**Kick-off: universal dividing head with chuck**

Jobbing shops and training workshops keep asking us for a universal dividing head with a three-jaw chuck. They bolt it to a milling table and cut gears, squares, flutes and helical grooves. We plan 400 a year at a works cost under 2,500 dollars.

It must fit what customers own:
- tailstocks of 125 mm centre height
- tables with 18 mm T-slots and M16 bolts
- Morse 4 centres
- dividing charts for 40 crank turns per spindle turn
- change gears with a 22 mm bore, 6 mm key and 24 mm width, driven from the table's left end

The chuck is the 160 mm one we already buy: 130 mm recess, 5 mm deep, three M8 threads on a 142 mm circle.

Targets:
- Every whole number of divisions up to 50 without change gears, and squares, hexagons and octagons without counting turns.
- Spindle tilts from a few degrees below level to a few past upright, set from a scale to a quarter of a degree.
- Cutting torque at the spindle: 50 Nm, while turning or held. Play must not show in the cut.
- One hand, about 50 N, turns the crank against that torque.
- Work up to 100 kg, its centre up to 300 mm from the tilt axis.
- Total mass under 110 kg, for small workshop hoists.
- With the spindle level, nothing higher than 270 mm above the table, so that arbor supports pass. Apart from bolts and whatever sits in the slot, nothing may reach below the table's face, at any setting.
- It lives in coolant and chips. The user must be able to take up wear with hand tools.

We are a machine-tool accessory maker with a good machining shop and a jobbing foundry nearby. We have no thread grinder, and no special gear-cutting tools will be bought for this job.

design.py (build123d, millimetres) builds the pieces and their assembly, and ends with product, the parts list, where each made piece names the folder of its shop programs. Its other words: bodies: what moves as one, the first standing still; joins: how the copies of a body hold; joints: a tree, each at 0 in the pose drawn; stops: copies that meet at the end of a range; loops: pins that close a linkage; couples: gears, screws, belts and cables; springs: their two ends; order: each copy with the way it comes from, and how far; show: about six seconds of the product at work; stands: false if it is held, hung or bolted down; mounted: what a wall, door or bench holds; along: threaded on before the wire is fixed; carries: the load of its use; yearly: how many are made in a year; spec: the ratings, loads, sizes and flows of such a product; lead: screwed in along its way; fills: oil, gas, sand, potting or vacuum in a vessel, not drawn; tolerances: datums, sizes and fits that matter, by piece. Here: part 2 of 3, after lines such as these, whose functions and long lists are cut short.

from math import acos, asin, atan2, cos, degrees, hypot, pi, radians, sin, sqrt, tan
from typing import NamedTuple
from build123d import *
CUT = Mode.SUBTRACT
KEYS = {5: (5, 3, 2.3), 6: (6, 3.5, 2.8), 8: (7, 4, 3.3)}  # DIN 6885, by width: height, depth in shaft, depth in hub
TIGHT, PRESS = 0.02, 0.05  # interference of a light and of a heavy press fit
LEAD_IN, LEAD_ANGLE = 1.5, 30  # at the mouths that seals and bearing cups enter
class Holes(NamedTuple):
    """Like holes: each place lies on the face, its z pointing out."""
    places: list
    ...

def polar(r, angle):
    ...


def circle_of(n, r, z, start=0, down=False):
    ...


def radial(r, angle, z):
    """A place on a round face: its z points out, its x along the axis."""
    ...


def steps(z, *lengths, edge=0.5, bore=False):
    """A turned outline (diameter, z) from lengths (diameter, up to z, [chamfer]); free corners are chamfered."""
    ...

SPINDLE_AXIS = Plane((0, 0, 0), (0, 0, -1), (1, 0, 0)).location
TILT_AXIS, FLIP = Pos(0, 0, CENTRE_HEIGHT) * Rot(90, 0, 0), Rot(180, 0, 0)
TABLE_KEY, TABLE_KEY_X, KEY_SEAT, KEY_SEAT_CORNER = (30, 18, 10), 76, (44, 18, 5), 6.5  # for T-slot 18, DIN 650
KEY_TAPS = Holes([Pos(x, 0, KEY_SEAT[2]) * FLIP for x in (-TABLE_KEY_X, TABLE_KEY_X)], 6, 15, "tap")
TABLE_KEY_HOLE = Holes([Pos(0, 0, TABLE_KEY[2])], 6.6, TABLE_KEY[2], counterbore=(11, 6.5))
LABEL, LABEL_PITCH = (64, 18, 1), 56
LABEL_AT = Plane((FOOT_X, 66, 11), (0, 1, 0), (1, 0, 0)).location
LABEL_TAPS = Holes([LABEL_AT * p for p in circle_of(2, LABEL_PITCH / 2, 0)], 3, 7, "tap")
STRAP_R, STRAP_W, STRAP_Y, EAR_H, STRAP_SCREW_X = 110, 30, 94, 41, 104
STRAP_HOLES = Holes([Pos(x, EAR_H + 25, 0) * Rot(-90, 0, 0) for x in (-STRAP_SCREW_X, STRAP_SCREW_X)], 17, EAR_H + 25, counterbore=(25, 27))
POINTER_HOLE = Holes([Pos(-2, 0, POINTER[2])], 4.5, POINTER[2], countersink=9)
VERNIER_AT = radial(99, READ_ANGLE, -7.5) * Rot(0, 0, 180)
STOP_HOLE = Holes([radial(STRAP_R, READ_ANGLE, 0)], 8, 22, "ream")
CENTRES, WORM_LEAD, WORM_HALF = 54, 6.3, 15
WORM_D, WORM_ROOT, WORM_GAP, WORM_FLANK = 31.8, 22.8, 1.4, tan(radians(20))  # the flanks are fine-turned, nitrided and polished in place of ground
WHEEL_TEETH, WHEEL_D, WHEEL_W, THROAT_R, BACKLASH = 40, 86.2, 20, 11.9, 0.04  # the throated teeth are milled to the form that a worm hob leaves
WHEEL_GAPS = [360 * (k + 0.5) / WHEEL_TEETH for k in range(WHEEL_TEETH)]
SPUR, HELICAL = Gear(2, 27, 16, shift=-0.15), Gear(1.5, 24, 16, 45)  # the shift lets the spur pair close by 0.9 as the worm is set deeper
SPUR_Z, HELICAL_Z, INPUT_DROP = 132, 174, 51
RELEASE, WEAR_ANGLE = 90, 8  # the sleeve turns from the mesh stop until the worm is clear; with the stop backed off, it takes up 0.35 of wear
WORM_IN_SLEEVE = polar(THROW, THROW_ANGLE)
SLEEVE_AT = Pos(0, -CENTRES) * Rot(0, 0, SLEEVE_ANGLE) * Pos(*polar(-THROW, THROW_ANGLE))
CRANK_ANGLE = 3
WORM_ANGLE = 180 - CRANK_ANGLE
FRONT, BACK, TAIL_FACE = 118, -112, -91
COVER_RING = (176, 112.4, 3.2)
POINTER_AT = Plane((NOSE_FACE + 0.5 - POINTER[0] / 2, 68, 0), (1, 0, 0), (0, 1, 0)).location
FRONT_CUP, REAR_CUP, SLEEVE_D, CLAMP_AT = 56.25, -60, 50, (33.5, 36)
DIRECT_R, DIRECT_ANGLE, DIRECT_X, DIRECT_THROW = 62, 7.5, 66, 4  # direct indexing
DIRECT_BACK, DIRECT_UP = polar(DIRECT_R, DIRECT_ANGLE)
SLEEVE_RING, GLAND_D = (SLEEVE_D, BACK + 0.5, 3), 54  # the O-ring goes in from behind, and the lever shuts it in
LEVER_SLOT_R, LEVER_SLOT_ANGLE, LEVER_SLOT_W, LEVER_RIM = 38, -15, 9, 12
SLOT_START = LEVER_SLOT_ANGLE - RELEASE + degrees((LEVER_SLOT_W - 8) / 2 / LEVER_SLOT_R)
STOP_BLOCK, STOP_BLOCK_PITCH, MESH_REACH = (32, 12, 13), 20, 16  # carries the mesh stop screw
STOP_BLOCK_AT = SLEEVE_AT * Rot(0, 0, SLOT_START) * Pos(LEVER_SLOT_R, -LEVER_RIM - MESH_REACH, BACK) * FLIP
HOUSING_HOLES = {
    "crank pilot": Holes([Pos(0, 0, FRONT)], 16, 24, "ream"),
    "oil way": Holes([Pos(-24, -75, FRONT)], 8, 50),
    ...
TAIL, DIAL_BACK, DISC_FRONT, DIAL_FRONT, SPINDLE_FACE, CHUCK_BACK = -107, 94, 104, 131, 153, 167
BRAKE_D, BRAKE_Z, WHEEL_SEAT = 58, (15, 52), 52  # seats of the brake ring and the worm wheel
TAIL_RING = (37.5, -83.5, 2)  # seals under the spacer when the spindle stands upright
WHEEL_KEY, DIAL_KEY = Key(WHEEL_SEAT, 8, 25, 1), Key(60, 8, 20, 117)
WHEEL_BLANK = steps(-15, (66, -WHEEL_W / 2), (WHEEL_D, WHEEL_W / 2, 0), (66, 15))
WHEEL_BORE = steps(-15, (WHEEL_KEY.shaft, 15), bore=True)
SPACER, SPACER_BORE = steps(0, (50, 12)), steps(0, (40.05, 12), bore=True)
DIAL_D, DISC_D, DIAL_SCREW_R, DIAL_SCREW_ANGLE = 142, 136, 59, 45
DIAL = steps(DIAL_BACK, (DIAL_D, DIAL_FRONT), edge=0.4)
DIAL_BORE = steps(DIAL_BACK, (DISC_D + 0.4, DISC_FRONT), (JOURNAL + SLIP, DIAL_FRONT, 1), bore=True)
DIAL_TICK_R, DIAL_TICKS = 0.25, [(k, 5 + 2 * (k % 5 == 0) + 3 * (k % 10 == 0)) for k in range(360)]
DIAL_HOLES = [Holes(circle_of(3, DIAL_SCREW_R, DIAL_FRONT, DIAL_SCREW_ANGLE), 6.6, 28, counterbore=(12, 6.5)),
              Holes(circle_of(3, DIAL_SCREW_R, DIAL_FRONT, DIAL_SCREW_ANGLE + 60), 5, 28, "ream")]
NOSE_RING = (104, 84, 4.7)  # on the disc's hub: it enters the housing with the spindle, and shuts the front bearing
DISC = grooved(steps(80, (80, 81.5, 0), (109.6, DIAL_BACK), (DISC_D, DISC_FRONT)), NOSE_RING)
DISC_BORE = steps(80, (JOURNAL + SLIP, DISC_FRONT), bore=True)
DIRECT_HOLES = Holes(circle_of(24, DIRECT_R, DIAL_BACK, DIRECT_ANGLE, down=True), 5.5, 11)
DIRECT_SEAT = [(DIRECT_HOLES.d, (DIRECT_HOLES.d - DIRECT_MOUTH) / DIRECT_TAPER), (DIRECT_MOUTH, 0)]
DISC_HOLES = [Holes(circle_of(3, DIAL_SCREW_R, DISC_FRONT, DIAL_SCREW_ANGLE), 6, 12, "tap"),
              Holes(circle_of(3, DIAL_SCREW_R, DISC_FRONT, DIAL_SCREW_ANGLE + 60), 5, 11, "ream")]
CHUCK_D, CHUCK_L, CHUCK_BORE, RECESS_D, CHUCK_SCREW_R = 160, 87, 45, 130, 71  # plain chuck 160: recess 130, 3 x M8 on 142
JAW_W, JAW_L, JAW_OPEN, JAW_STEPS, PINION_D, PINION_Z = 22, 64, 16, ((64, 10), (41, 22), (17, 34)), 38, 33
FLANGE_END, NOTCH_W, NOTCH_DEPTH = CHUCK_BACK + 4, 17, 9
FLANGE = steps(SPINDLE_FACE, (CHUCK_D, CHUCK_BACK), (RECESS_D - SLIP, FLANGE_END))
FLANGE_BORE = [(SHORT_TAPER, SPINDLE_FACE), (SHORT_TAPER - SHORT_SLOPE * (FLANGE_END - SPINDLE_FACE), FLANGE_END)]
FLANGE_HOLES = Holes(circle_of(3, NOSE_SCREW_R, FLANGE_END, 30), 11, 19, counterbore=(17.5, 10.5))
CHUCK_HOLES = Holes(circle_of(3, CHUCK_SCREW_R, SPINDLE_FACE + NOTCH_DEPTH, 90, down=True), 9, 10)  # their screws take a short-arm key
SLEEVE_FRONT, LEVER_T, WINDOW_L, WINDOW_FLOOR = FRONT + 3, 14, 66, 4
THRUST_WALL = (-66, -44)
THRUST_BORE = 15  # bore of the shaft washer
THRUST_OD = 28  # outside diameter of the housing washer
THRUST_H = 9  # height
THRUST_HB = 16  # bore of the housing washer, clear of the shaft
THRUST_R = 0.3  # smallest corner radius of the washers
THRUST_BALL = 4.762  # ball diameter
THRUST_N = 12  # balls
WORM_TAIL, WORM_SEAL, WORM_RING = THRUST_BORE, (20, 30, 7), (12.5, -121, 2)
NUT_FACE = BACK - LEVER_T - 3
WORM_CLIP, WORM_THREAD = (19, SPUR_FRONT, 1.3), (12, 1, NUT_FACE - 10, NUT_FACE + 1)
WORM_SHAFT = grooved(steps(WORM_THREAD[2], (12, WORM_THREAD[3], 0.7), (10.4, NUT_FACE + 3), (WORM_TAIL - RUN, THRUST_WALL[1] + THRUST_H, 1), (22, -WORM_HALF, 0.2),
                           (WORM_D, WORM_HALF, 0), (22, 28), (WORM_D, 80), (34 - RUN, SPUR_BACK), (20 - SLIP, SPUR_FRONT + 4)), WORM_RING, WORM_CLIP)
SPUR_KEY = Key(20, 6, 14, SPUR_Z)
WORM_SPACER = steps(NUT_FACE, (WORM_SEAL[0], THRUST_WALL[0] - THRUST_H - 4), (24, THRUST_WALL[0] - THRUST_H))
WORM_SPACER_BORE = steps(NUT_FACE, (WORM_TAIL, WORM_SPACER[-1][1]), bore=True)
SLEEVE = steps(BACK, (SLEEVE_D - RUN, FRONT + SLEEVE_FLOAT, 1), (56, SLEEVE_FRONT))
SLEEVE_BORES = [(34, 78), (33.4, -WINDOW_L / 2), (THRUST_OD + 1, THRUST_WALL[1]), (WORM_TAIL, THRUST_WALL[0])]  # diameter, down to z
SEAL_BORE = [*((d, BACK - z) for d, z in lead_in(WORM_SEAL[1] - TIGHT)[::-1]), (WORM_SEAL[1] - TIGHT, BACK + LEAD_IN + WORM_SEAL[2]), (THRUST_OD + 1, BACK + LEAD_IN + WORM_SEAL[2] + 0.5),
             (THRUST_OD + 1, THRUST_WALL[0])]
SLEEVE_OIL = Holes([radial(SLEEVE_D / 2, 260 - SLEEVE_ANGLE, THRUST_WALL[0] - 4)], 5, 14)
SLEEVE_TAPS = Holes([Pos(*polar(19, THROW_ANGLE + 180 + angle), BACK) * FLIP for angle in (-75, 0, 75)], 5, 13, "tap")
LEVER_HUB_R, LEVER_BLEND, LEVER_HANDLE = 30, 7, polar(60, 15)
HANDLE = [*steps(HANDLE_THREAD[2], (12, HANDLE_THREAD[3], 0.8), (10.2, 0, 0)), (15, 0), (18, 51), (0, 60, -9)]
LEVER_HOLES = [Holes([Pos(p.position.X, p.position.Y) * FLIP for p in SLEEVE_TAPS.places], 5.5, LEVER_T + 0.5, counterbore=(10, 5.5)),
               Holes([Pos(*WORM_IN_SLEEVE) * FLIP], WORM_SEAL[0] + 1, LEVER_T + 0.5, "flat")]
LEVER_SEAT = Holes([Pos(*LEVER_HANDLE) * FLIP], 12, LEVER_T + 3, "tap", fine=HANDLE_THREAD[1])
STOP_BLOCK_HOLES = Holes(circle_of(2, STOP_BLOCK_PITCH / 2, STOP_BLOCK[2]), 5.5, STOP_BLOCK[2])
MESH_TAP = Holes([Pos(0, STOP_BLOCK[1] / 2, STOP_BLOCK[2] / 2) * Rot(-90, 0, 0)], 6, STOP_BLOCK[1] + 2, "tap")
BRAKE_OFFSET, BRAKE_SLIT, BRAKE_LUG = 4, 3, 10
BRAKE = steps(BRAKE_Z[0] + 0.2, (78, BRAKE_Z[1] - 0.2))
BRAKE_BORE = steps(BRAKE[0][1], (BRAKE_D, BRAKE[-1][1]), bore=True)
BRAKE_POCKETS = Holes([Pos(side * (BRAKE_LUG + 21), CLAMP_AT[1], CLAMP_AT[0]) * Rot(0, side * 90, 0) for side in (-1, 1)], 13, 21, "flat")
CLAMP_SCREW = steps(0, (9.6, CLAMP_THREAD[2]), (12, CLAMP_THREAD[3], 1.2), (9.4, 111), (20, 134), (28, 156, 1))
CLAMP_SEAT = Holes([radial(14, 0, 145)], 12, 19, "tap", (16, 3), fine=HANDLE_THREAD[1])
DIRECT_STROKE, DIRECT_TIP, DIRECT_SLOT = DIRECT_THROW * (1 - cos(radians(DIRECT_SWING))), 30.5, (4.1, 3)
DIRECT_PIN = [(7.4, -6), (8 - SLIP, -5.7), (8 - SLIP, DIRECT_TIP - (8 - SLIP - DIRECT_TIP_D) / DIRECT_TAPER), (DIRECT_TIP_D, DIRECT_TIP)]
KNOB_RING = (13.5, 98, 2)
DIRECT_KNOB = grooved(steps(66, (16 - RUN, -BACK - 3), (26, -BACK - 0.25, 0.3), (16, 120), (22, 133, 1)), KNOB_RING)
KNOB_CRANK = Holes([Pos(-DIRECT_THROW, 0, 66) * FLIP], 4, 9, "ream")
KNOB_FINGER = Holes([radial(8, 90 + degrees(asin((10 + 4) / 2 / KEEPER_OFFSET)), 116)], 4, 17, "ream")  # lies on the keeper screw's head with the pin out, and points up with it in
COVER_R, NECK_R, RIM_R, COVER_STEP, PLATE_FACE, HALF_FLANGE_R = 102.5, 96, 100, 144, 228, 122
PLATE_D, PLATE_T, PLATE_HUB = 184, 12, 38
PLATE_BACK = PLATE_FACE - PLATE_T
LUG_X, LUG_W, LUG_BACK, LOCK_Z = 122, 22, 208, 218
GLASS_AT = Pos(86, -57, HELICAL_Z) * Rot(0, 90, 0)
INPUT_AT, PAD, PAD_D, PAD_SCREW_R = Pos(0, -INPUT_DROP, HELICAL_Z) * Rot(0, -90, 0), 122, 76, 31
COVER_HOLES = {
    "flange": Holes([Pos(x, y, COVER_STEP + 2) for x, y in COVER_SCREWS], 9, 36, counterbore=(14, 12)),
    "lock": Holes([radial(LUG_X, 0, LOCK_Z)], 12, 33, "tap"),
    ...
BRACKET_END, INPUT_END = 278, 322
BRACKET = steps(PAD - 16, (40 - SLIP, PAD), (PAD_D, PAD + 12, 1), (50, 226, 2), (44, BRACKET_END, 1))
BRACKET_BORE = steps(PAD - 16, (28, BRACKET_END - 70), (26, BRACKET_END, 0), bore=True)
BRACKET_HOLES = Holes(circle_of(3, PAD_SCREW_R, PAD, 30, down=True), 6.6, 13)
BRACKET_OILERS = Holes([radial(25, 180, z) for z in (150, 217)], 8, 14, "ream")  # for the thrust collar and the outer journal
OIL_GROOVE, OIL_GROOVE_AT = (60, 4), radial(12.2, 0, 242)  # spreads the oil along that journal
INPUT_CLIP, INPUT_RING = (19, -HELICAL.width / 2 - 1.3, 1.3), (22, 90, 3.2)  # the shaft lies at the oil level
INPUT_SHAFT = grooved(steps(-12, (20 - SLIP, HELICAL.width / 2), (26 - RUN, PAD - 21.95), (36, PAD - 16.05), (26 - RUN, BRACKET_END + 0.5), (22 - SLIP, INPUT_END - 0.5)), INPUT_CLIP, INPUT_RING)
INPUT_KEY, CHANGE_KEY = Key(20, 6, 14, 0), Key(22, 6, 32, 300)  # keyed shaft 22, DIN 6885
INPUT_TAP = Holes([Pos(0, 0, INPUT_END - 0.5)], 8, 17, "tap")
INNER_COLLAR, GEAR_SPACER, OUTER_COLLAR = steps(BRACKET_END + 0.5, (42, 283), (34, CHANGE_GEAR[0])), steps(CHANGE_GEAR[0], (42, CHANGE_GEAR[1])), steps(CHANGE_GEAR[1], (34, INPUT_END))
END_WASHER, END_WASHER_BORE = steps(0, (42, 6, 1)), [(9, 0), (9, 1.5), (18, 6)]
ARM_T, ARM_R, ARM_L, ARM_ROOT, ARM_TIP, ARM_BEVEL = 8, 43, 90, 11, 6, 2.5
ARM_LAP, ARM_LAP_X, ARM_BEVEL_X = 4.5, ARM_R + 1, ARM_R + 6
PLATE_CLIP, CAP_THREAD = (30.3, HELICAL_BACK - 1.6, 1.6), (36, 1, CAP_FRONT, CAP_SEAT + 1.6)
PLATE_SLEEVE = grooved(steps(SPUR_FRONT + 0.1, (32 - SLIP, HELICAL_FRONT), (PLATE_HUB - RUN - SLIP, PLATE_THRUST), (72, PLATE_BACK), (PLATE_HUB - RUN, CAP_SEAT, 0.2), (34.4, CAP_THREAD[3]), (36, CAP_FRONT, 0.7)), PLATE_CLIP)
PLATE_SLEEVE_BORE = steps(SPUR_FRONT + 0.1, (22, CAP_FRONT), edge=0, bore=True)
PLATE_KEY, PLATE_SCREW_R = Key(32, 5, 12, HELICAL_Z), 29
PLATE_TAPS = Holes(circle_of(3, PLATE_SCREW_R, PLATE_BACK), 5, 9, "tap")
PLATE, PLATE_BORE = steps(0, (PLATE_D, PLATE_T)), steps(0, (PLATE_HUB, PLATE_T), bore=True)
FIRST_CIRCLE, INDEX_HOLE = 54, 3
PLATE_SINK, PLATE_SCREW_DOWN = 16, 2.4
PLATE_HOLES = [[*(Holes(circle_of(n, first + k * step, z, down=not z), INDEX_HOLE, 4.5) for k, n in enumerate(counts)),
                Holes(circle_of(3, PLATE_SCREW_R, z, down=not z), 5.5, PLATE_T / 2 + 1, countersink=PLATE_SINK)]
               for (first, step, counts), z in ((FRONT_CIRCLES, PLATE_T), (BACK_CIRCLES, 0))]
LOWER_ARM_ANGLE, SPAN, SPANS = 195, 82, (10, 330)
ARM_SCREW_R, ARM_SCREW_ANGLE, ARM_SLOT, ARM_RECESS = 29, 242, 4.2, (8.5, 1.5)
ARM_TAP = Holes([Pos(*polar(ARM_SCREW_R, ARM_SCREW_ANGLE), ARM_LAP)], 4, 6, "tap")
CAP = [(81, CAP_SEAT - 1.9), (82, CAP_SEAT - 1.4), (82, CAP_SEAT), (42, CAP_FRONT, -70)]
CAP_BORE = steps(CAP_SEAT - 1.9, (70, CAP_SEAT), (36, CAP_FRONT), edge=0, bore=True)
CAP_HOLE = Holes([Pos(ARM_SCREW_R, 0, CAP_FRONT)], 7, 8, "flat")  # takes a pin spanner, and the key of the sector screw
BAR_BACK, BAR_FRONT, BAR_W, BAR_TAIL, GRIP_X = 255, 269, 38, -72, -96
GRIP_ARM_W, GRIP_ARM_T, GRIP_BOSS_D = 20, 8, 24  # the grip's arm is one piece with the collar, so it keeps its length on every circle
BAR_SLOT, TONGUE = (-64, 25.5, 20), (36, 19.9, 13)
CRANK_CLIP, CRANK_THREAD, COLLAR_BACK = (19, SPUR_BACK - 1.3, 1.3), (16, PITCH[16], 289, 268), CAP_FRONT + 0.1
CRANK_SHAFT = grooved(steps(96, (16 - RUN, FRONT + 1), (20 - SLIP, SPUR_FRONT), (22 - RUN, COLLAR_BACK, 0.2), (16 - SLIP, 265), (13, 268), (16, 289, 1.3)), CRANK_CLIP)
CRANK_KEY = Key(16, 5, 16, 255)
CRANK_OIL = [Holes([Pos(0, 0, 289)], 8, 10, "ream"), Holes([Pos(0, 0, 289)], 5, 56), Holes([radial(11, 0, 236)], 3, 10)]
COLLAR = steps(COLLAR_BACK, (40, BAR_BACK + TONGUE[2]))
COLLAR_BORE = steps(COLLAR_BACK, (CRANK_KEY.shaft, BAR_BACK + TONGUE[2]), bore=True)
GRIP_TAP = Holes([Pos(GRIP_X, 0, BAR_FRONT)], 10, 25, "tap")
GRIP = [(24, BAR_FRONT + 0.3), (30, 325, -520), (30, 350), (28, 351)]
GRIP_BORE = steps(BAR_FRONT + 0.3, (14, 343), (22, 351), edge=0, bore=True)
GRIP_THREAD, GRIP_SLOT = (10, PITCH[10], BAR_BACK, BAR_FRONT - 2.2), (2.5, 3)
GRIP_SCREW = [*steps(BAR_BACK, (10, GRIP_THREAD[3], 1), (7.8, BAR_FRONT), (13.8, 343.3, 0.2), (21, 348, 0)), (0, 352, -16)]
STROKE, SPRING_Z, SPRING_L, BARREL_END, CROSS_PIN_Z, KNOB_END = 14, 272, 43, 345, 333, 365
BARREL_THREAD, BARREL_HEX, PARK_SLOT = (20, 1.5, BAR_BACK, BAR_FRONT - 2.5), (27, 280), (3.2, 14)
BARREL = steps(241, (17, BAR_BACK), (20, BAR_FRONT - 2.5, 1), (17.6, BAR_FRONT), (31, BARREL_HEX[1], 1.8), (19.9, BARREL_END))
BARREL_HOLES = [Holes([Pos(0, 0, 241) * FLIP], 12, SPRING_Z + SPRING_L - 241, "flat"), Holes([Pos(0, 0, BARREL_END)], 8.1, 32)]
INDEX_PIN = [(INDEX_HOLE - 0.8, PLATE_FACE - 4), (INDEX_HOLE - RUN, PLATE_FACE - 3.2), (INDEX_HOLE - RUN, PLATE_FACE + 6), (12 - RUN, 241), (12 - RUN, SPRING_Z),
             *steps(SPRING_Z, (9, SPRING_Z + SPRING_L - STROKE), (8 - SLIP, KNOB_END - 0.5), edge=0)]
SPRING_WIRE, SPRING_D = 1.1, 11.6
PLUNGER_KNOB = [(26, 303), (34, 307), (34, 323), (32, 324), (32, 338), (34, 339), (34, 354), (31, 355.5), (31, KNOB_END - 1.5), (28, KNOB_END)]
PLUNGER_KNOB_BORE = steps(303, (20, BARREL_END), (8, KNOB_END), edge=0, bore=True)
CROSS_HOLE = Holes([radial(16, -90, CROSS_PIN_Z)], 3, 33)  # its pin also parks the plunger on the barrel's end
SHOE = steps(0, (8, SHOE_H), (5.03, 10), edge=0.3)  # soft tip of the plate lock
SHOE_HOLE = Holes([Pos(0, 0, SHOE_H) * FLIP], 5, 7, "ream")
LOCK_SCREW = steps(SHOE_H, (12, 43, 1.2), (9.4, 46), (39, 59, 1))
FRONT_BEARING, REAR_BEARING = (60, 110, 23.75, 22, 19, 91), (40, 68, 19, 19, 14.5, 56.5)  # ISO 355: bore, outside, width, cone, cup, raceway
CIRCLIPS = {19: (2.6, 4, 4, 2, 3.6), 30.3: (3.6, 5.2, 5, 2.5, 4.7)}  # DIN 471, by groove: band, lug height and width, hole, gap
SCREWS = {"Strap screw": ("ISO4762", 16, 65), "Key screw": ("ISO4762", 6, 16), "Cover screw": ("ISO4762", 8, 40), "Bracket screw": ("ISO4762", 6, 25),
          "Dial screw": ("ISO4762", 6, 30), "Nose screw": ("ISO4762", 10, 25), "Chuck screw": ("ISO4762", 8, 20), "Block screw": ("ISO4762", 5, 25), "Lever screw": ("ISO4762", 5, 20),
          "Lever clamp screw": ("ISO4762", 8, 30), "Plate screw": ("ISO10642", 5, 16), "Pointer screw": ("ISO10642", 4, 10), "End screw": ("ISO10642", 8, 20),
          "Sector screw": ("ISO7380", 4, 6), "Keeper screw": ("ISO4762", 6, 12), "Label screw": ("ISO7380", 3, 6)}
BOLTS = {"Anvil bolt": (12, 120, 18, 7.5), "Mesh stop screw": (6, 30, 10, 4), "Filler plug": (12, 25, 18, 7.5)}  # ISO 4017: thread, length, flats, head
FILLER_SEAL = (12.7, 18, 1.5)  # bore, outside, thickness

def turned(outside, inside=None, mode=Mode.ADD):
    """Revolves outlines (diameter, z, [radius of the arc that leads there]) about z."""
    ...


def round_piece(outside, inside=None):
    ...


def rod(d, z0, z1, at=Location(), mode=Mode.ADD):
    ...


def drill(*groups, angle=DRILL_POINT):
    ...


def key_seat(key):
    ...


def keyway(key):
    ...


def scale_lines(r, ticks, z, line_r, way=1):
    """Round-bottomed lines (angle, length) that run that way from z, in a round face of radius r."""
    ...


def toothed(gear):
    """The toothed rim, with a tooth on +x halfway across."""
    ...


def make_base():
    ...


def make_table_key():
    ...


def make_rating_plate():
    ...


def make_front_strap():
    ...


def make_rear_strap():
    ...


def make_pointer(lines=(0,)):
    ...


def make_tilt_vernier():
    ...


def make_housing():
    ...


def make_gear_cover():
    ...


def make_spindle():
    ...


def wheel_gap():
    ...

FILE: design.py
def make_worm_wheel():
    gap = wheel_gap()
    with BuildPart() as wheel:
        turned(WHEEL_BLANK, WHEEL_BORE)
        Torus(CENTRES, THROAT_R, mode=CUT)
        add([Rot(0, 0, angle) * gap for angle in WHEEL_GAPS], mode=CUT, clean=False)
        keyway(WHEEL_KEY)
    return wheel.part


def make_seal_spacer():
    return round_piece(SPACER, SPACER_BORE)


def make_dial():
    with BuildPart() as dial:
        turned(DIAL, DIAL_BORE)
        keyway(DIAL_KEY)
        drill(*DIAL_HOLES)
        scale_lines(DIAL_D / 2, DIAL_TICKS, DIAL_BACK, DIAL_TICK_R)
    return dial.part


def make_index_disc():
    with BuildPart() as disc:
        turned(DISC, DISC_BORE)
        drill(DIRECT_HOLES, *DISC_HOLES)
        add([place * round_piece(DIRECT_SEAT) for place in DIRECT_HOLES.places], mode=CUT)
    return disc.part


def make_chuck_flange():
    with BuildPart() as flange:
        turned(FLANGE, FLANGE_BORE)
        with BuildSketch(Plane.XY.offset(SPINDLE_FACE)):
            with PolarLocations(CHUCK_SCREW_R + 10, 3, 90):
                SlotCenterToCenter(20, NOTCH_W)
        extrude(amount=NOTCH_DEPTH, mode=CUT)
        drill(FLANGE_HOLES, CHUCK_HOLES)
    return flange.part


def make_brake_ring():
    with BuildPart() as ring:
        add(Pos(0, BRAKE_OFFSET) * round_piece(BRAKE))
        turned(BRAKE_BORE, mode=CUT)
        with BuildSketch():
            Rectangle(BRAKE_SLIT, BRAKE_D, align=(Align.CENTER, Align.MIN))
        extrude(amount=BRAKE_Z[1], mode=CUT)
        drill(BRAKE_POCKETS)
    return ring.part


def make_clamp_screw():
    with BuildPart() as screw:
        turned(CLAMP_SCREW)
        drill(CLAMP_SEAT)
    return screw.part


def make_shoe():
    return round_piece(SHOE)


def make_handle():
    return round_piece(HANDLE)


def make_direct_pin():
    with BuildPart() as pin:
        turned(DIRECT_PIN)
        with Locations((4, 0)):
            Box(2 * DIRECT_SLOT[1], 10, DIRECT_SLOT[0], mode=CUT)
    return pin.part


def make_direct_knob():
    with BuildPart() as knob:
        turned(DIRECT_KNOB)
        drill(KNOB_CRANK, KNOB_FINGER)
    return knob.part


# Drive
def make_worm_shaft():
    with BuildSketch(Plane.XZ) as gap:
        flank = 5 * WORM_FLANK
        Polygon((WORM_ROOT / 2, -WORM_GAP / 2), (WORM_ROOT / 2 + 5, -WORM_GAP / 2 - flank), (WORM_ROOT / 2 + 5, WORM_GAP / 2 + flank), (WORM_ROOT / 2, WORM_GAP / 2), align=None)
    one_turn = Solid.sweep(gap.sketch.face(), Edge.make_helix(WORM_LEAD, WORM_LEAD, WORM_ROOT / 2), is_frenet=True)
    with BuildPart() as worm:
        turned(WORM_SHAFT)
        for k in range(-3, 3):
            add(Pos(0, 0, k * WORM_LEAD) * Rot(0, 0, 90 - WORM_ANGLE) * one_turn, mode=CUT)
        key_seat(SPUR_KEY)
    return worm.part


def make_worm_spacer():
    return round_piece(WORM_SPACER, WORM_SPACER_BORE)


def make_eccentric_sleeve():
    with BuildPart() as sleeve:
        turned(SLEEVE)
        for d, z in SLEEVE_BORES:
            rod(d, z, SLEEVE_FRONT, Pos(*WORM_IN_SLEEVE), CUT)
        add(Pos(*WORM_IN_SLEEVE) * round_piece(SEAL_BORE), mode=CUT)
        with Locations((0, WINDOW_FLOOR)):
            Box(2 * SLEEVE_D, SLEEVE_D, WINDOW_L, align=(Align.CENTER, Align.MAX, Align.CENTER), mode=CUT)
        drill(SLEEVE_TAPS, SLEEVE_OIL)
    return sleeve.part


def lever_slot(width):
    with BuildSketch() as slot:
        SlotArc(Edge.make_circle(LEVER_SLOT_R, start_angle=SLOT_START, end_angle=LEVER_SLOT_ANGLE + WEAR_ANGLE), width)
    return slot.sketch


def lever_outline():
    with BuildSketch() as flat:
        Circle(LEVER_HUB_R)
        add(lever_slot(2 * LEVER_RIM))
        SlotCenterPoint(Vector(LEVER_HANDLE) / 2, LEVER_HANDLE, 2 * LEVER_RIM)
        offset(amount=LEVER_BLEND)
        offset(amount=-LEVER_BLEND)
    return flat.sketch


def make_worm_lever():
    with BuildPart() as lever:
        extrude(lever_outline(), LEVER_T)
        extrude(lever_slot(LEVER_SLOT_W), LEVER_T, mode=CUT)
        drill(LEVER_SEAT, *LEVER_HOLES)
    return lever.part


def make_stop_block():
    with BuildPart() as block:
        Box(*STOP_BLOCK, align=(Align.CENTER, Align.CENTER, Align.MIN))
        fillet(block.edges().filter_by(Axis.Z), 2)
        drill(STOP_BLOCK_HOLES, MESH_TAP)
    return block.part


def gear_bore(gear, key):
    return steps(-gear.width / 2, (key.shaft, gear.width / 2), bore=True)


def keyed_gear(gear, key):
    with BuildPart() as wheel:
        toothed(gear)
        turned(gear_bore(gear, key), mode=CUT)
        keyway(key)
    return wheel.part


def make_spur_gear():
    return keyed_gear(SPUR, SPUR_KEY)


def make_plate_gear():
    return keyed_gear(HELICAL, PLATE_KEY)


def make_input_gear():
    return keyed_gear(HELICAL, INPUT_KEY)


def make_crank_shaft():
    with BuildPart() as shaft:
        turned(CRANK_SHAFT)
        key_seat(SPUR_KEY)
        key_seat(CRANK_KEY)
        drill(*CRANK_OIL)
    return shaft.part


def make_plate_sleeve():
    with BuildPart() as sleeve:
        turned(PLATE_SLEEVE, PLATE_SLEEVE_BORE)
        key_seat(PLATE_KEY)
        drill(PLATE_TAPS)
    return sleeve.part


def make_input_shaft():
    with BuildPart() as shaft:
        turned(INPUT_SHAFT)
        key_seat(INPUT_KEY)
        key_seat(CHANGE_KEY)
        with BuildSketch(OIL_GROOVE_AT):
            SlotOverall(*OIL_GROOVE)
        extrude(amount=2, mode=CUT)
        drill(INPUT_TAP)
    return shaft.part


def make_input_bracket():
    with BuildPart() as bracket:
        turned(BRACKET, BRACKET_BORE)
        drill(BRACKET_HOLES, BRACKET_OILERS)
    return bracket.part


def keyed_collar(outline):
    with BuildPart() as collar:
        turned(outline, [(CHANGE_KEY.shaft, outline[0][1]), (CHANGE_KEY.shaft, outline[-1][1])])
        keyway(CHANGE_KEY)
    return collar.part


def make_inner_collar():
    return keyed_collar(INNER_COLLAR)


def make_gear_spacer():
    return keyed_collar(GEAR_SPACER)


def make_outer_collar():
    return keyed_collar(OUTER_COLLAR)


def make_end_washer():
    return round_piece(END_WASHER, END_WASHER_BORE)


# Indexing controls
def make_index_plate():
    with BuildPart() as plate:
        turned(PLATE, PLATE_BORE)
        drill(*PLATE_HOLES[0], *PLATE_HOLES[1])
    return plate.part


def make_lock_screw():
    with BuildPart() as screw:
        turned(LOCK_SCREW)
        drill(SHOE_HOLE)
    return screw.part


def arm_outline(side):
    """A ring and a blade, whose working edge is the +x axis; the blade lies on that side of it."""
    with BuildSketch() as flat:
        Circle(ARM_R)
        Polygon(*[(30, 0), (ARM_L, 0), (ARM_L, side * ARM_TIP), (30, side * ARM_ROOT)][::side], align=None)
    return flat.sketch


def sector_arm(side):
    with BuildPart() as arm:
        extrude(arm_outline(side), ARM_T)
        with Locations((ARM_LAP_X, 0, ARM_LAP - side * ARM_T / 2)):  # the two rings lap over each other
            Box(3 * ARM_R, 3 * ARM_R, ARM_T, align=(Align.MAX, Align.CENTER, Align.CENTER), mode=CUT)
        with BuildSketch(Plane.XY.offset(ARM_T)):
            with Locations((ARM_L, 0)):
                SlotCenterToCenter(2 * (ARM_L - ARM_BEVEL_X), 2 * ARM_BEVEL)
        extrude(amount=0.01 - ARM_BEVEL, taper=45, mode=CUT)
        Hole(PLATE_HUB / 2)
    return arm.part


def make_lower_arm():
    with BuildPart() as arm:
        add(sector_arm(-1))
        drill(ARM_TAP)
    return arm.part


def arm_slot(width):
    with BuildSketch() as slot:
        SlotArc(Edge.make_circle(ARM_SCREW_R, start_angle=ARM_SCREW_ANGLE - SPANS[1], end_angle=ARM_SCREW_ANGLE - SPANS[0]), width)
    return slot.sketch


def make_upper_arm():
    with BuildPart() as arm:
        add(sector_arm(1))
        extrude(arm_slot(ARM_SLOT), ARM_T, mode=CUT)
        extrude(Pos(0, 0, ARM_T) * arm_slot(ARM_RECESS[0]), -ARM_RECESS[1], mode=CUT)
    return arm.part


def make_sector_cap():
    with BuildPart() as cap:
        turned(CAP, CAP_BORE)
        drill(CAP_HOLE)
    return cap.part


def make_crank_collar():
    with BuildPart() as collar:
        turned(COLLAR, COLLAR_BORE)
        with BuildSketch(Plane.XY.offset(BAR_BACK)):
            Circle(BAR_W)
            SlotOverall(*TONGUE[:2], mode=CUT)
        extrude(amount=TONGUE[2], mode=CUT)
        with BuildSketch(Plane.XY.offset(BAR_BACK)):
            with Locations((GRIP_X, 0)):
                Rectangle(-GRIP_X - 12, GRIP_ARM_W, align=(Align.MIN, Align.CENTER))  # ends inside the collar, short of its bore
        extrude(amount=-GRIP_ARM_T)
        rod(GRIP_BOSS_D, BAR_BACK - GRIP_ARM_T, BAR_FRONT, Pos(GRIP_X, 0))
        drill(GRIP_TAP)
        keyway(CRANK_KEY)
    return collar.part


def bar_outline():
    with BuildSketch() as flat:
        with Locations((BAR_TAIL, 0)):
            Rectangle(FIRST_CIRCLE + BAR_W / 2 - BAR_TAIL, BAR_W, align=(Align.MIN, Align.CENTER))
        fillet(flat.vertices().group_by(Axis.X)[-1], 18)
        fillet(flat.vertices().group_by(Axis.X)[0], 10)
    return flat.sketch


def make_crank_bar():
    with BuildPart() as bar:
        with BuildSketch(Plane.XY.offset(BAR_BACK)):
            add(bar_outline())
            with Locations((sum(BAR_SLOT[:2]) / 2, 0)):
                SlotOverall(BAR_SLOT[1] - BAR_SLOT[0], BAR_SLOT[2], mode=CUT)
            with Locations((FIRST_CIRCLE, 0)):
                Circle(BARREL_THREAD[0] / 2, mode=CUT)
        extrude(amount=BAR_FRONT - BAR_BACK)
    return bar.part


def make_grip():
    return round_piece(GRIP, GRIP_BORE)


def make_grip_screw():
    with BuildPart() as screw:
        turned(GRIP_SCREW)
        with Locations((0, 0, GRIP_SCREW[-1][1])):
            Box(30, GRIP_SLOT[0], 2 * GRIP_SLOT[1], mode=CUT)
    return screw.part


def make_plunger_barrel():
    with BuildPart() as barrel:
        turned(BARREL)
        with BuildSketch():
            RegularPolygon(BARREL_HEX[0] / 2, 6, major_radius=False)
        extrude(amount=BARREL_END, mode=Mode.INTERSECT)
        drill(*BARREL_HOLES)
        with Locations((0, 0, BARREL_END)):
            Box(PARK_SLOT[0], 30, 2 * PARK_SLOT[1], mode=CUT)
    return barrel.part


def make_index_pin():
    with BuildPart() as pin:
        turned(INDEX_PIN)
        drill(CROSS_HOLE)
    return pin.part


def make_plunger_spring():
    return round_piece(steps(0, (SPRING_D, SPRING_L), edge=0), steps(0, (SPRING_D - 2 * SPRING_WIRE, SPRING_L), edge=0))


def make_plunger_knob():
    with BuildPart() as knob:
        turned(PLUNGER_KNOB, PLUNGER_KNOB_BORE)
        drill(CROSS_HOLE)
    return knob.part


# Bought parts
def jaw_guides(play):
    with BuildSketch(Plane.YZ) as ribs:
        with Locations((-JAW_W / 2, -12), (JAW_W / 2, -12)):
            Rectangle(10 - play, 13 - play)
    return ribs.sketch


def make_chuck_body():
    with BuildPart() as slot:
        Box(CHUCK_D, JAW_W + 0.1, 30, align=(Align.MIN, Align.CENTER, Align.MAX))
        extrude(jaw_guides(0.1), CHUCK_D, mode=CUT)
    with BuildPart() as body:
        turned(steps(0, (CHUCK_D, CHUCK_L, 1)), steps(0, (RECESS_D, 5, 1), (CHUCK_BORE, CHUCK_L), bore=True))
        for angle in (60, 180, 300):
            add(Pos(0, 0, CHUCK_L) * Rot(0, 0, angle) * slot.part, mode=CUT)
            rod(PINION_D + 0.1, -25, 1, radial(CHUCK_D / 2, angle + 60, PINION_Z), CUT)
        drill(Holes(circle_of(3, CHUCK_SCREW_R, 0, 90, down=True), 8, 18, "tap"))
    return body.part


def make_chuck_jaw():
    with BuildPart() as jaw:
        for length, height in JAW_STEPS:
            with BuildSketch(Plane.XY.offset(-24)) as plan:
                Rectangle(length, JAW_W, align=(Align.MIN, Align.CENTER))
                chamfer(plan.vertices().group_by(Axis.X)[0], 8)
                chamfer(plan.vertices().group_by(Axis.X)[-1], 0.5 if length == JAW_L else 3)
            extrude(amount=24 + height)
        extrude(jaw_guides(0), JAW_L, mode=CUT)
        with BuildSketch(Plane.XZ):  # serrations and reliefs
            with Locations([(0, z) for z in (5, 12, 19, 26)] + [(length, height - z) for length, height in JAW_STEPS[1:] for z in (5, 11)]):
                Rectangle(2.4, 2.4, rotation=45)
        extrude(amount=JAW_W, both=True, mode=CUT)
    return jaw.part


def make_chuck_pinion():
    with BuildPart() as pinion:
        turned(steps(-25, (PINION_D, -2, 1)))
        Box(14, 14, 40, rotation=(0, 0, 20), mode=CUT)
        turned([(13, -6), (21, -2)], mode=CUT)
    return pinion.part


def make_screw(standard, d, length):
    head = {"ISO4762": steps(0, ({5: 8.5, 6: 10, 8: 13, 10: 16, 16: 24}.get(d, d), d, d / 16)),
            "ISO7380": [(1.9 * d, 0), (1.9 * d, 0.08 * d), (0.8 * d, 0.55 * d, -d)],
            "ISO10642": [(d, -0.62 * d), (2.24 * d, 0)]}[standard]
    with BuildPart() as screw:
        turned([(d - 1, -length), (d, 0.5 - length), (d, head[0][1]), *head])
        with BuildSketch(Plane.XY.offset(head[-1][1])):
            RegularPolygon(d * (0.42 if standard == "ISO4762" else 0.3), 6, major_radius=False)
        extrude(amount=-0.5 * d, mode=CUT)
    return screw.part


def make_nut(d, flats, height):
    with BuildPart() as nut:
        with BuildSketch():
            RegularPolygon(flats / 2, 6, major_radius=False)
            Circle(d / 2, mode=CUT)
        extrude(amount=height)
        turned(steps(0, (1.16 * flats, height, 0.075 * flats)), mode=Mode.INTERSECT)
    return nut.part


def make_bolt(d, length, flats, head):
    with BuildPart() as bolt:
        add(make_nut(d, flats, head))
        turned([(d * 5 / 6, -length), (d, d / 12 - length), (d, head)])
    return bolt.part


def make_plug(d, length):
    with BuildPart() as plug:
        turned(steps(-length, (d, 0, 0.075 * d)))  # the thread tapers 1:16, and seats and seals by that; drawn straight
        with BuildSketch():
            RegularPolygon(d / 4, 6, major_radius=False)
        extrude(amount=-d / 2, mode=CUT)
    return plug.part


def make_spring_pin(d, length):
    with BuildPart() as pin:
        turned(steps(0, (d, length, d / 10)), steps(0, (0.6 * d, length, 0)))
        Box(d, 0.12 * d, 2 * length, align=(Align.MIN, Align.CENTER, Align.CENTER), mode=CUT)
    return pin.part


def make_lock_nut(d, outside, width, slot):
    with BuildPart() as nut:
        turned(steps(0, (outside, width, width / 7)), steps(0, (d, width, 0)))
        with PolarLocations(outside / 2, 3):
            Box(slot - 1, slot, 2 * width, mode=CUT)
        drill(Holes([radial(outside / 2, angle, width / 2) for angle in (60, 180, 300)], slot, 1, "flat"))
    return nut.part


def make_washer(bore, outside, thickness):
    return round_piece(steps(0, (outside, thickness, 0)), steps(0, (bore, thickness, 0)))


def make_dowel(d, length):
    return round_piece(steps(0, (d, length, d / 10)))


def make_key(key):
    with BuildPart() as piece:
        with BuildSketch():
            SlotOverall(key.length, key.width)
        extrude(amount=KEYS[key.width][0])
    return piece.part


def make_circlip(groove):
    inner, (band, lug, lug_width, hole, gap) = groove[0] / 2, CIRCLIPS[groove[0]]
    across = (gap + lug_width) / 2
    with BuildPart() as clip:
        with BuildSketch() as flat:
            with Locations((0, 0.2 * band)):
                Circle(inner + 0.8 * band)
            with Locations((-across, -0.6 * inner), (across, -0.6 * inner)):
                Rectangle(lug_width, inner + lug, align=(Align.CENTER, Align.MAX))
            Circle(inner + lug, mode=Mode.INTERSECT)
            Circle(inner, mode=CUT)
            Rectangle(gap, inner + 2 * lug, align=(Align.CENTER, Align.MAX), mode=CUT)
            fillet(flat.vertices(), 0.15 * band)
            with Locations([(x, -sqrt((inner + lug - hole) ** 2 - across ** 2)) for x in (-across, across)]):
                Circle(hole / 2, mode=CUT)
        extrude(amount=groove[2] - 0.1)
    return clip.part


def make_o_ring(groove, cord):
    with BuildPart() as ring:
        Torus((groove[0] + cord) / 2, cord / 2)
    return ring.part


def make_wave_washer():
    with BuildPart() as washer:
        rims = [Edge.make_spline([(*polar(r, a), 0.95 + 0.95 * cos(radians(3 * a))) for a in range(0, 360, 10)], periodic=True) for r in (19.6, 23.3)]
        extrude(Face.make_surface_from_curves(*rims), amount=0.6, dir=(0, 0, 1))
    return washer.part


def make_bearing_cup(bore, outside, width, cone, cup, race):
    return round_piece(steps(0, (outside, cup, 1)), [(race, 0), (race + cup / 2, cup)])


def make_bearing_cone(bore, outside, width, cone, cup, race):
    rib = (bore + outside) / 2 - 4  # inner ring, rollers and cage are one body
    return round_piece([(bore + 8, width - cone), (race + 1.44, 3), (race + cup / 2 - 0.06, cup), (rib, width - 2), (rib, width)], steps(width - cone, (bore, width, 1), bore=True))


def thrust_helper(bore, outside):
    with BuildPart() as washer:
        Cylinder(outside / 2, (THRUST_H - 0.55 * THRUST_BALL) / 2, align=(Align.CENTER, Align.CENTER, Align.MIN))
        Cylinder(bore / 2, THRUST_H, mode=Mode.SUBTRACT)
        fillet(washer.edges().filter_by(GeomType.CIRCLE).group_by(Axis.Z)[0], THRUST_R)
        with Locations((0, 0, THRUST_H / 2 + 0.02 * THRUST_BALL - 0.02)):
            Torus((THRUST_BORE + THRUST_OD) / 4, 0.52 * THRUST_BALL, mode=Mode.SUBTRACT)  # the groove that the balls run in
    return washer.part


def make_thrust_housing_washer():
    return thrust_helper(THRUST_HB, THRUST_OD)


def make_thrust_balls():
    with BuildPart() as balls:
        Cylinder((THRUST_BORE + THRUST_OD) / 4 + 0.58 * THRUST_BALL, 0.35 * THRUST_BALL)  # the cage
        Cylinder((THRUST_BORE + THRUST_OD) / 4 - 0.58 * THRUST_BALL, THRUST_H, mode=Mode.SUBTRACT)
        with PolarLocations((THRUST_BORE + THRUST_OD) / 4, THRUST_N):
            Sphere(THRUST_BALL / 2)
    return Pos(0, 0, THRUST_H / 2) * balls.part


def make_thrust_shaft_washer():
    return Location((0, 0, THRUST_H), (180, 0, 0)) * thrust_helper(THRUST_BORE, THRUST_OD - 0.2)


def make_shaft_seal(shaft, outside, width):
    return round_piece([(shaft + 1, 0), (outside, 0), (outside, width)], [(shaft + 1, 0), (shaft, width - 3), (shaft, width - 2), (shaft + 5, width - 2), (shaft + 5, 2), (outside - 4, 2), (outside - 4, width)])


def make_oiler(d):
    return round_piece([(d - 1, -9), (d + TIGHT, -8.5), (d + TIGHT, 0), (d + 2, 0), (d + 2, 0.6), (d + 1, 1.2), (4, 1.2), (3.4, 0.4), (0, 1.2, -2.2)])


def make_sight_bezel():
    return round_piece(steps(0, (28 + PRESS, 8)), [(20, 0), (20, 5), (25, 8)])  # as sold it has a rubber rim that seals


def make_sight_glass():
    return round_piece(steps(1, (20, 5, 0)))


def middle(groove):
    return Pos(0, 0, groove[1] + groove[2] / 2)


def screws(name, places):
    screw = make_screw(*SCREWS[name])
    return [place * screw for place in places]


def seats(frame, holes, lift=0):
    """Where the heads bear: on the floor of the counterbores, or lifted off the face."""
    return [frame * place * Pos(0, 0, -holes.counterbore[1] if holes.counterbore else lift) for place in holes.places]


SOLE = Pos(0, 0, TABLE_KEY[2] - KEY_SEAT[2])
HEAD = SOLE * TILT_AXIS
NOSE, ECCENTRIC, INPUT, GLASS = HEAD * SPINDLE_AXIS, HEAD * SLEEVE_AT, HEAD * INPUT_AT, HEAD * GLASS_AT * Pos(0, 0, -10)
WORM = HEAD * Pos(0, -CENTRES) * Rot(0, 0, WORM_ANGLE)
CRANK = HEAD * Rot(0, 0, CRANK_ANGLE)
PLUNGER, GRIP_AT = CRANK * Pos(FIRST_CIRCLE, 0), CRANK * Pos(GRIP_X, 0)
DRIVEN = INPUT * Rot(0, 0, 180 / HELICAL.teeth + CRANK_ANGLE)
SECTOR = HEAD * Pos(0, 0, PLATE_FACE) * Rot(0, 0, LOWER_ARM_ANGLE)
LOCK = HEAD * radial(PLATE_D / 2, 0, LOCK_Z)
CLAMP = HEAD * Pos(*CLAMP_AT, -BRAKE_LUG) * Rot(0, 0, 150) * FLIP
DIRECT = HEAD * Pos(DIRECT_X, DIRECT_UP) * FLIP
STRAPS = [HEAD * Pos(0, 0, z) for z in (STRAP_Y, -STRAP_Y)]
LEVER = ECCENTRIC * Pos(0, 0, BACK - LEVER_T)
THRUSTS = [WORM * Pos(0, 0, THRUST_WALL[1]), WORM * Pos(0, 0, THRUST_WALL[0]) * FLIP]

MESH_STOP = HEAD * STOP_BLOCK_AT * MESH_TAP.places[0]

if __name__ == "__main__":
    assembly = Compound(children=[
        SOLE * make_base(),  # Base-1
        *[SOLE * place * make_table_key() for place in KEY_TAPS.places],  # Table key
        *screws("Key screw", [seats(SOLE * place, TABLE_KEY_HOLE)[0] for place in KEY_TAPS.places]),  # Key screw
        SOLE * LABEL_AT * make_rating_plate(),  # Rating plate-1
        *screws("Label screw", seats(SOLE, LABEL_TAPS, LABEL[2])),  # Label screw
        STRAPS[0] * make_front_strap(),  # Front strap-1
        STRAPS[1] * make_rear_strap(),  # Rear strap-1
        *screws("Strap screw", seats(STRAPS[0], STRAP_HOLES) + seats(STRAPS[1], STRAP_HOLES)),  # Strap screw
        seats(STRAPS[1], STOP_HOLE, -24)[0] * make_dowel(8, 24),  # Stop pin-1
        STRAPS[0] * VERNIER_AT * make_tilt_vernier(),  # Tilt vernier-1
        HEAD * make_housing(),  # Housing-1
        HEAD * POINTER_AT * make_pointer(),  # Pointer-1
        *screws("Pointer screw", seats(HEAD * POINTER_AT, POINTER_HOLE) + seats(STRAPS[0] * VERNIER_AT, POINTER_HOLE)),  # Pointer screw
        seats(HEAD, HOUSING_HOLES["filler"])[0] * make_washer(*FILLER_SEAL),  # Filler seal-1
        seats(HEAD, HOUSING_HOLES["filler"])[0] * Pos(0, 0, FILLER_SEAL[2]) * make_bolt(*BOLTS["Filler plug"]),  # Filler plug-1
        *[place * make_oiler(8) for place in seats(HEAD, HOUSING_HOLES["oiler"])],  # Housing oiler
        HEAD * middle(COVER_RING) * make_o_ring(COVER_RING, 2.5),  # Cover O-ring-1
        NOSE * make_spindle(),  # Spindle-1
        NOSE * Pos(0, 0, FRONT_CUP) * make_bearing_cup(*FRONT_BEARING),  # Front bearing cup-1
        NOSE * Pos(0, 0, FRONT_CUP) * make_bearing_cone(*FRONT_BEARING),  # Front bearing cone-1
        NOSE * Pos(0, 0, REAR_CUP) * FLIP * make_bearing_cup(*REAR_BEARING),  # Rear bearing cup-1
        NOSE * Pos(0, 0, REAR_CUP) * FLIP * make_bearing_cone(*REAR_BEARING),  # Rear bearing cone-1
        NOSE * middle(NOSE_RING) * make_o_ring(NOSE_RING, 3.5),  # Nose O-ring-1
        NOSE * Pos(0, 0, TAIL_FACE) * make_shaft_seal(50, 72, 8),  # Rear seal-1
        NOSE * Pos(0, 0, TAIL_FACE) * make_seal_spacer(),  # Seal spacer-1
        NOSE * middle(TAIL_RING) * make_o_ring(TAIL_RING, 1.5),  # Tail O-ring-1
        NOSE * Pos(0, 0, TAIL_FACE) * FLIP * make_lock_nut(40, 58, 14, 6),  # Bearing nut-1
        NOSE * make_worm_wheel(),  # Worm wheel-1
        NOSE * WHEEL_KEY.seat * make_key(WHEEL_KEY),  # Wheel key-1
        NOSE * Pos(0, 0, WHEEL_BLANK[0][1]) * FLIP * make_lock_nut(50, 70, 14, 6),  # Wheel nut-1
        NOSE * make_dial(),  # Dial-1
        NOSE * DIAL_KEY.seat * make_key(DIAL_KEY),  # Dial key-1
        NOSE * make_index_disc(),  # Index disc-1
        *screws("Dial screw", seats(NOSE, DIAL_HOLES[0])),  # Dial screw
        *[place * make_dowel(5, 20) for place in seats(NOSE, DISC_HOLES[1], -9)],  # Dial dowel
        NOSE * make_chuck_flange(),  # Chuck flange-1
        *screws("Nose screw", seats(NOSE, FLANGE_HOLES)),  # Nose screw
        NOSE * Pos(0, 0, CHUCK_BACK) * make_chuck_body(),  # Chuck body-1
        *[NOSE * Rot(0, 0, a) * Pos(JAW_OPEN, 0, CHUCK_BACK + CHUCK_L) * make_chuck_jaw() for a in (60, 180, 300)],  # Chuck jaw
        *[NOSE * radial(CHUCK_D / 2, a, CHUCK_BACK + PINION_Z) * make_chuck_pinion() for a in (120, 240, 0)],  # Chuck pinion
        *screws("Chuck screw", seats(NOSE, CHUCK_HOLES)),  # Chuck screw
        NOSE * make_brake_ring(),  # Brake ring-1
        HEAD * Pos(*CLAMP_AT, BRAKE_LUG + BOLTS["Anvil bolt"][1]) * make_bolt(*BOLTS["Anvil bolt"]),  # Anvil bolt-1
        HEAD * Pos(*CLAMP_AT, FRONT) * make_nut(12, 18, 6),  # Anvil nut-1
        CLAMP * make_clamp_screw(),  # Clamp screw-1
        *[place * make_handle() for place in seats(CLAMP, CLAMP_SEAT) + seats(LEVER, LEVER_SEAT)],  # Handle
        NOSE * Pos(DIRECT_BACK, DIRECT_UP, DIRECT_X - DIRECT_THROW) * make_direct_pin(),  # Direct pin-1
        DIRECT * make_direct_knob(),  # Direct knob-1
        DIRECT * middle(KNOB_RING) * make_o_ring(KNOB_RING, 1.5),  # Knob O-ring-1
        seats(DIRECT, KNOB_CRANK, -KNOB_CRANK.depth)[0] * make_dowel(4, 12),  # Knob dowel-1
        seats(DIRECT, KNOB_FINGER, -15)[0] * make_dowel(4, 30),  # Knob finger-1
        seats(HEAD, HOUSING_HOLES["knob keeper"])[0] * make_washer(6.4, 12, 1.6),  # Keeper washer-1
        *screws("Keeper screw", seats(HEAD, HOUSING_HOLES["knob keeper"], 1.6)),  # Keeper screw
        ECCENTRIC * make_eccentric_sleeve(),  # Eccentric sleeve-1
        ECCENTRIC * middle(SLEEVE_RING) * make_o_ring(SLEEVE_RING, 2.5),  # Sleeve O-ring-1
        LEVER * make_worm_lever(),  # Worm lever-1
        *screws("Lever screw", seats(LEVER, LEVER_HOLES[0])),  # Lever screw
        HEAD * STOP_BLOCK_AT * make_stop_block(),  # Stop block-1
        *screws("Block screw", seats(HEAD * STOP_BLOCK_AT, STOP_BLOCK_HOLES)),  # Block screw
        MESH_STOP * Pos(0, 0, BOLTS["Mesh stop screw"][1] - MESH_REACH - STOP_BLOCK[1] / 2) * make_bolt(*BOLTS["Mesh stop screw"]),  # Mesh stop screw-1
        MESH_STOP * make_nut(6, 10, 3),  # Mesh stop nut-1
        seats(HEAD, HOUSING_HOLES["lever clamp"], LEVER_T)[0] * make_washer(8.4, 16, 1.6),  # Lever washer-1
        *screws("Lever clamp screw", seats(HEAD, HOUSING_HOLES["lever clamp"], LEVER_T + 1.6)),  # Lever clamp screw
        WORM * make_worm_shaft(),  # Worm shaft-1
        WORM * middle(WORM_RING) * make_o_ring(WORM_RING, 1.5),  # Worm O-ring-1
        *[place * make_thrust_housing_washer() for place in THRUSTS],  # Thrust housing washer
        *[place * make_thrust_balls() for place in THRUSTS],  # Thrust balls
        *[place * make_thrust_shaft_washer() for place in THRUSTS],  # Thrust shaft washer
        WORM * make_worm_spacer(),  # Worm spacer-1
        WORM * Pos(0, 0, BACK + LEAD_IN) * make_shaft_seal(*WORM_SEAL),  # Worm seal-1
        WORM * Pos(0, 0, NUT_FACE) * FLIP * make_lock_nut(12, 22, 8, 4),  # Worm nut-1
        *[shaft * Pos(0, 0, SPUR_Z) * make_spur_gear() for shaft in (CRANK, WORM)],  # Spur gear
        *[place * make_key(SPUR_KEY) for place in (CRANK * SPUR_KEY.seat, WORM * SPUR_KEY.seat, DRIVEN * INPUT_KEY.seat)],  # Gear key
        *[shaft * Pos(0, 0, clip[1] + 0.05) * make_circlip(clip) for shaft, clip in ((CRANK, CRANK_CLIP), (WORM, WORM_CLIP), (DRIVEN, INPUT_CLIP))],  # Gear circlip
        HEAD * make_gear_cover(),  # Gear cover-1
        *screws("Cover screw", seats(HEAD, COVER_HOLES["flange"])),  # Cover screw
        seats(HEAD, COVER_HOLES["drain"])[0] * make_plug(8, 8),  # Drain plug-1
        GLASS * make_sight_bezel(),  # Sight bezel-1
        GLASS * make_sight_glass(),  # Sight glass-1
        LOCK * make_lock_screw(),  # Lock screw-1
        LOCK * make_shoe(),  # Shoe-1
        INPUT * make_input_bracket(),  # Input bracket-1
        *[place * make_oiler(8) for place in seats(INPUT, BRACKET_OILERS)],  # Bracket oiler
        *screws("Bracket screw", seats(HEAD, COVER_HOLES["bracket"], 12)),  # Bracket screw
        DRIVEN * make_input_shaft(),  # Input shaft-1
        DRIVEN * middle(INPUT_RING) * make_o_ring(INPUT_RING, 2.5),  # Input O-ring-1
        DRIVEN * make_input_gear(),  # Input gear-1
        DRIVEN * CHANGE_KEY.seat * make_key(CHANGE_KEY),  # Change gear key-1
        DRIVEN * make_inner_collar(),  # Inner collar-1
        DRIVEN * make_gear_spacer(),  # Gear spacer-1
        DRIVEN * make_outer_collar(),  # Outer collar-1
        DRIVEN * Pos(0, 0, INPUT_END) * make_end_washer(),  # End washer-1
        *screws("End screw", [DRIVEN * Pos(0, 0, INPUT_END + 5.96)]),  # End screw
        CRANK * make_plate_sleeve(),  # Plate sleeve-1
        CRANK * Pos(0, 0, HELICAL_Z) * make_plate_gear(),  # Plate gear-1
        CRANK * PLATE_KEY.seat * make_key(PLATE_KEY),  # Sleeve key-1
        CRANK * Pos(0, 0, PLATE_CLIP[1] + 0.05) * make_circlip(PLATE_CLIP),  # Sleeve circlip-1
        CRANK * Pos(0, 0, PLATE_BACK) * make_index_plate(),  # Index plate-1
        *screws("Plate screw", seats(CRANK, PLATE_TAPS, PLATE_T - PLATE_SCREW_DOWN)),  # Plate screw
        SECTOR * make_lower_arm(),  # Lower arm-1
        SECTOR * Rot(0, 0, SPAN) * make_upper_arm(),  # Upper arm-1
        *screws("Sector screw", seats(SECTOR, ARM_TAP, ARM_T - ARM_LAP - ARM_RECESS[1])),  # Sector screw
        SECTOR * Pos(0, 0, ARM_T) * make_wave_washer(),  # Wave washer-1
        HEAD * Rot(0, 0, LOWER_ARM_ANGLE + ARM_SCREW_ANGLE) * make_sector_cap(),  # Sector cap-1
        CRANK * make_crank_shaft(),  # Crank shaft-1
        CRANK * CRANK_KEY.seat * make_key(CRANK_KEY),  # Crank key-1
        CRANK * make_crank_collar(),  # Crank collar-1
        CRANK * make_crank_bar(),  # Crank bar-1
        CRANK * Pos(0, 0, BAR_FRONT) * make_washer(17, 30, 3),  # Crank washer-1
        CRANK * Pos(0, 0, BAR_FRONT + 3) * make_nut(16, 24, 14.8),  # Crank nut-1
        seats(CRANK, CRANK_OIL[0])[0] * make_oiler(8),  # Crank oiler-1
        GRIP_AT * make_grip(),  # Grip-1
        GRIP_AT * make_grip_screw(),  # Grip screw-1
        PLUNGER * make_plunger_barrel(),  # Plunger barrel-1
        PLUNGER * make_index_pin(),  # Index pin-1
        PLUNGER * Pos(0, 0, SPRING_Z) * make_plunger_spring(),  # Plunger spring-1
        PLUNGER * make_plunger_knob(),  # Plunger knob-1
        seats(PLUNGER, CROSS_HOLE, -31)[0] * make_spring_pin(3, 30),  # Cross pin-1
    ])

IRON, C45, ALLOY, FREE, MILD = "cast iron", "steel C45", "alloy steel 42CrMo4", "free-cutting steel 11SMnPb30", "mild steel S235"
GREEN, BLACK, BRIGHT = "#6b8a5b paint", "blackened steel", "steel"
MADE = [(IRON, GREEN, "Base", "Housing", "Gear cover", "Input bracket"), ("ductile iron", GREEN, "Front strap", "Rear strap"),
        (IRON, BRIGHT, "Eccentric sleeve", "Plate sleeve", "Chuck flange"), ("ductile iron", BRIGHT, "Brake ring"),
        (ALLOY, BRIGHT, "Spindle", "Worm shaft", "Index pin", "Direct pin"),
        (C45, BRIGHT, "Table key", "Seal spacer", "Worm spacer", "Index disc", "Spur gear", "Plate gear", "Crank collar", "Input shaft"),
        (ALLOY, BLACK, "Crank shaft"), (C45, "dark grey steel", "Index plate"), (C45, "satin chrome", "Dial", "Pointer", "Tilt vernier"),
        (MILD, GREEN, "Crank bar"), (MILD, BLACK, "Worm lever", "Stop block", "Lower arm", "Upper arm"),
        (FREE, BLACK, "Clamp screw", "Handle", "Direct knob", "Lock screw", "Inner collar", "Gear spacer", "Outer collar", "End washer", "Sector cap", "Grip screw", "Plunger barrel", "Plunger knob"),
        ("bronze CuAl10", "bronze", "Worm wheel"), ("bronze CuSn12", "bronze", "Input gear"), ("brass C360", "brass", "Shoe"), ("aluminium 5052-H32", "aluminium", "Rating plate"),
        ("phenolic laminate", "black plastic", "Grip"), ("spring steel", BRIGHT, "Plunger spring")]
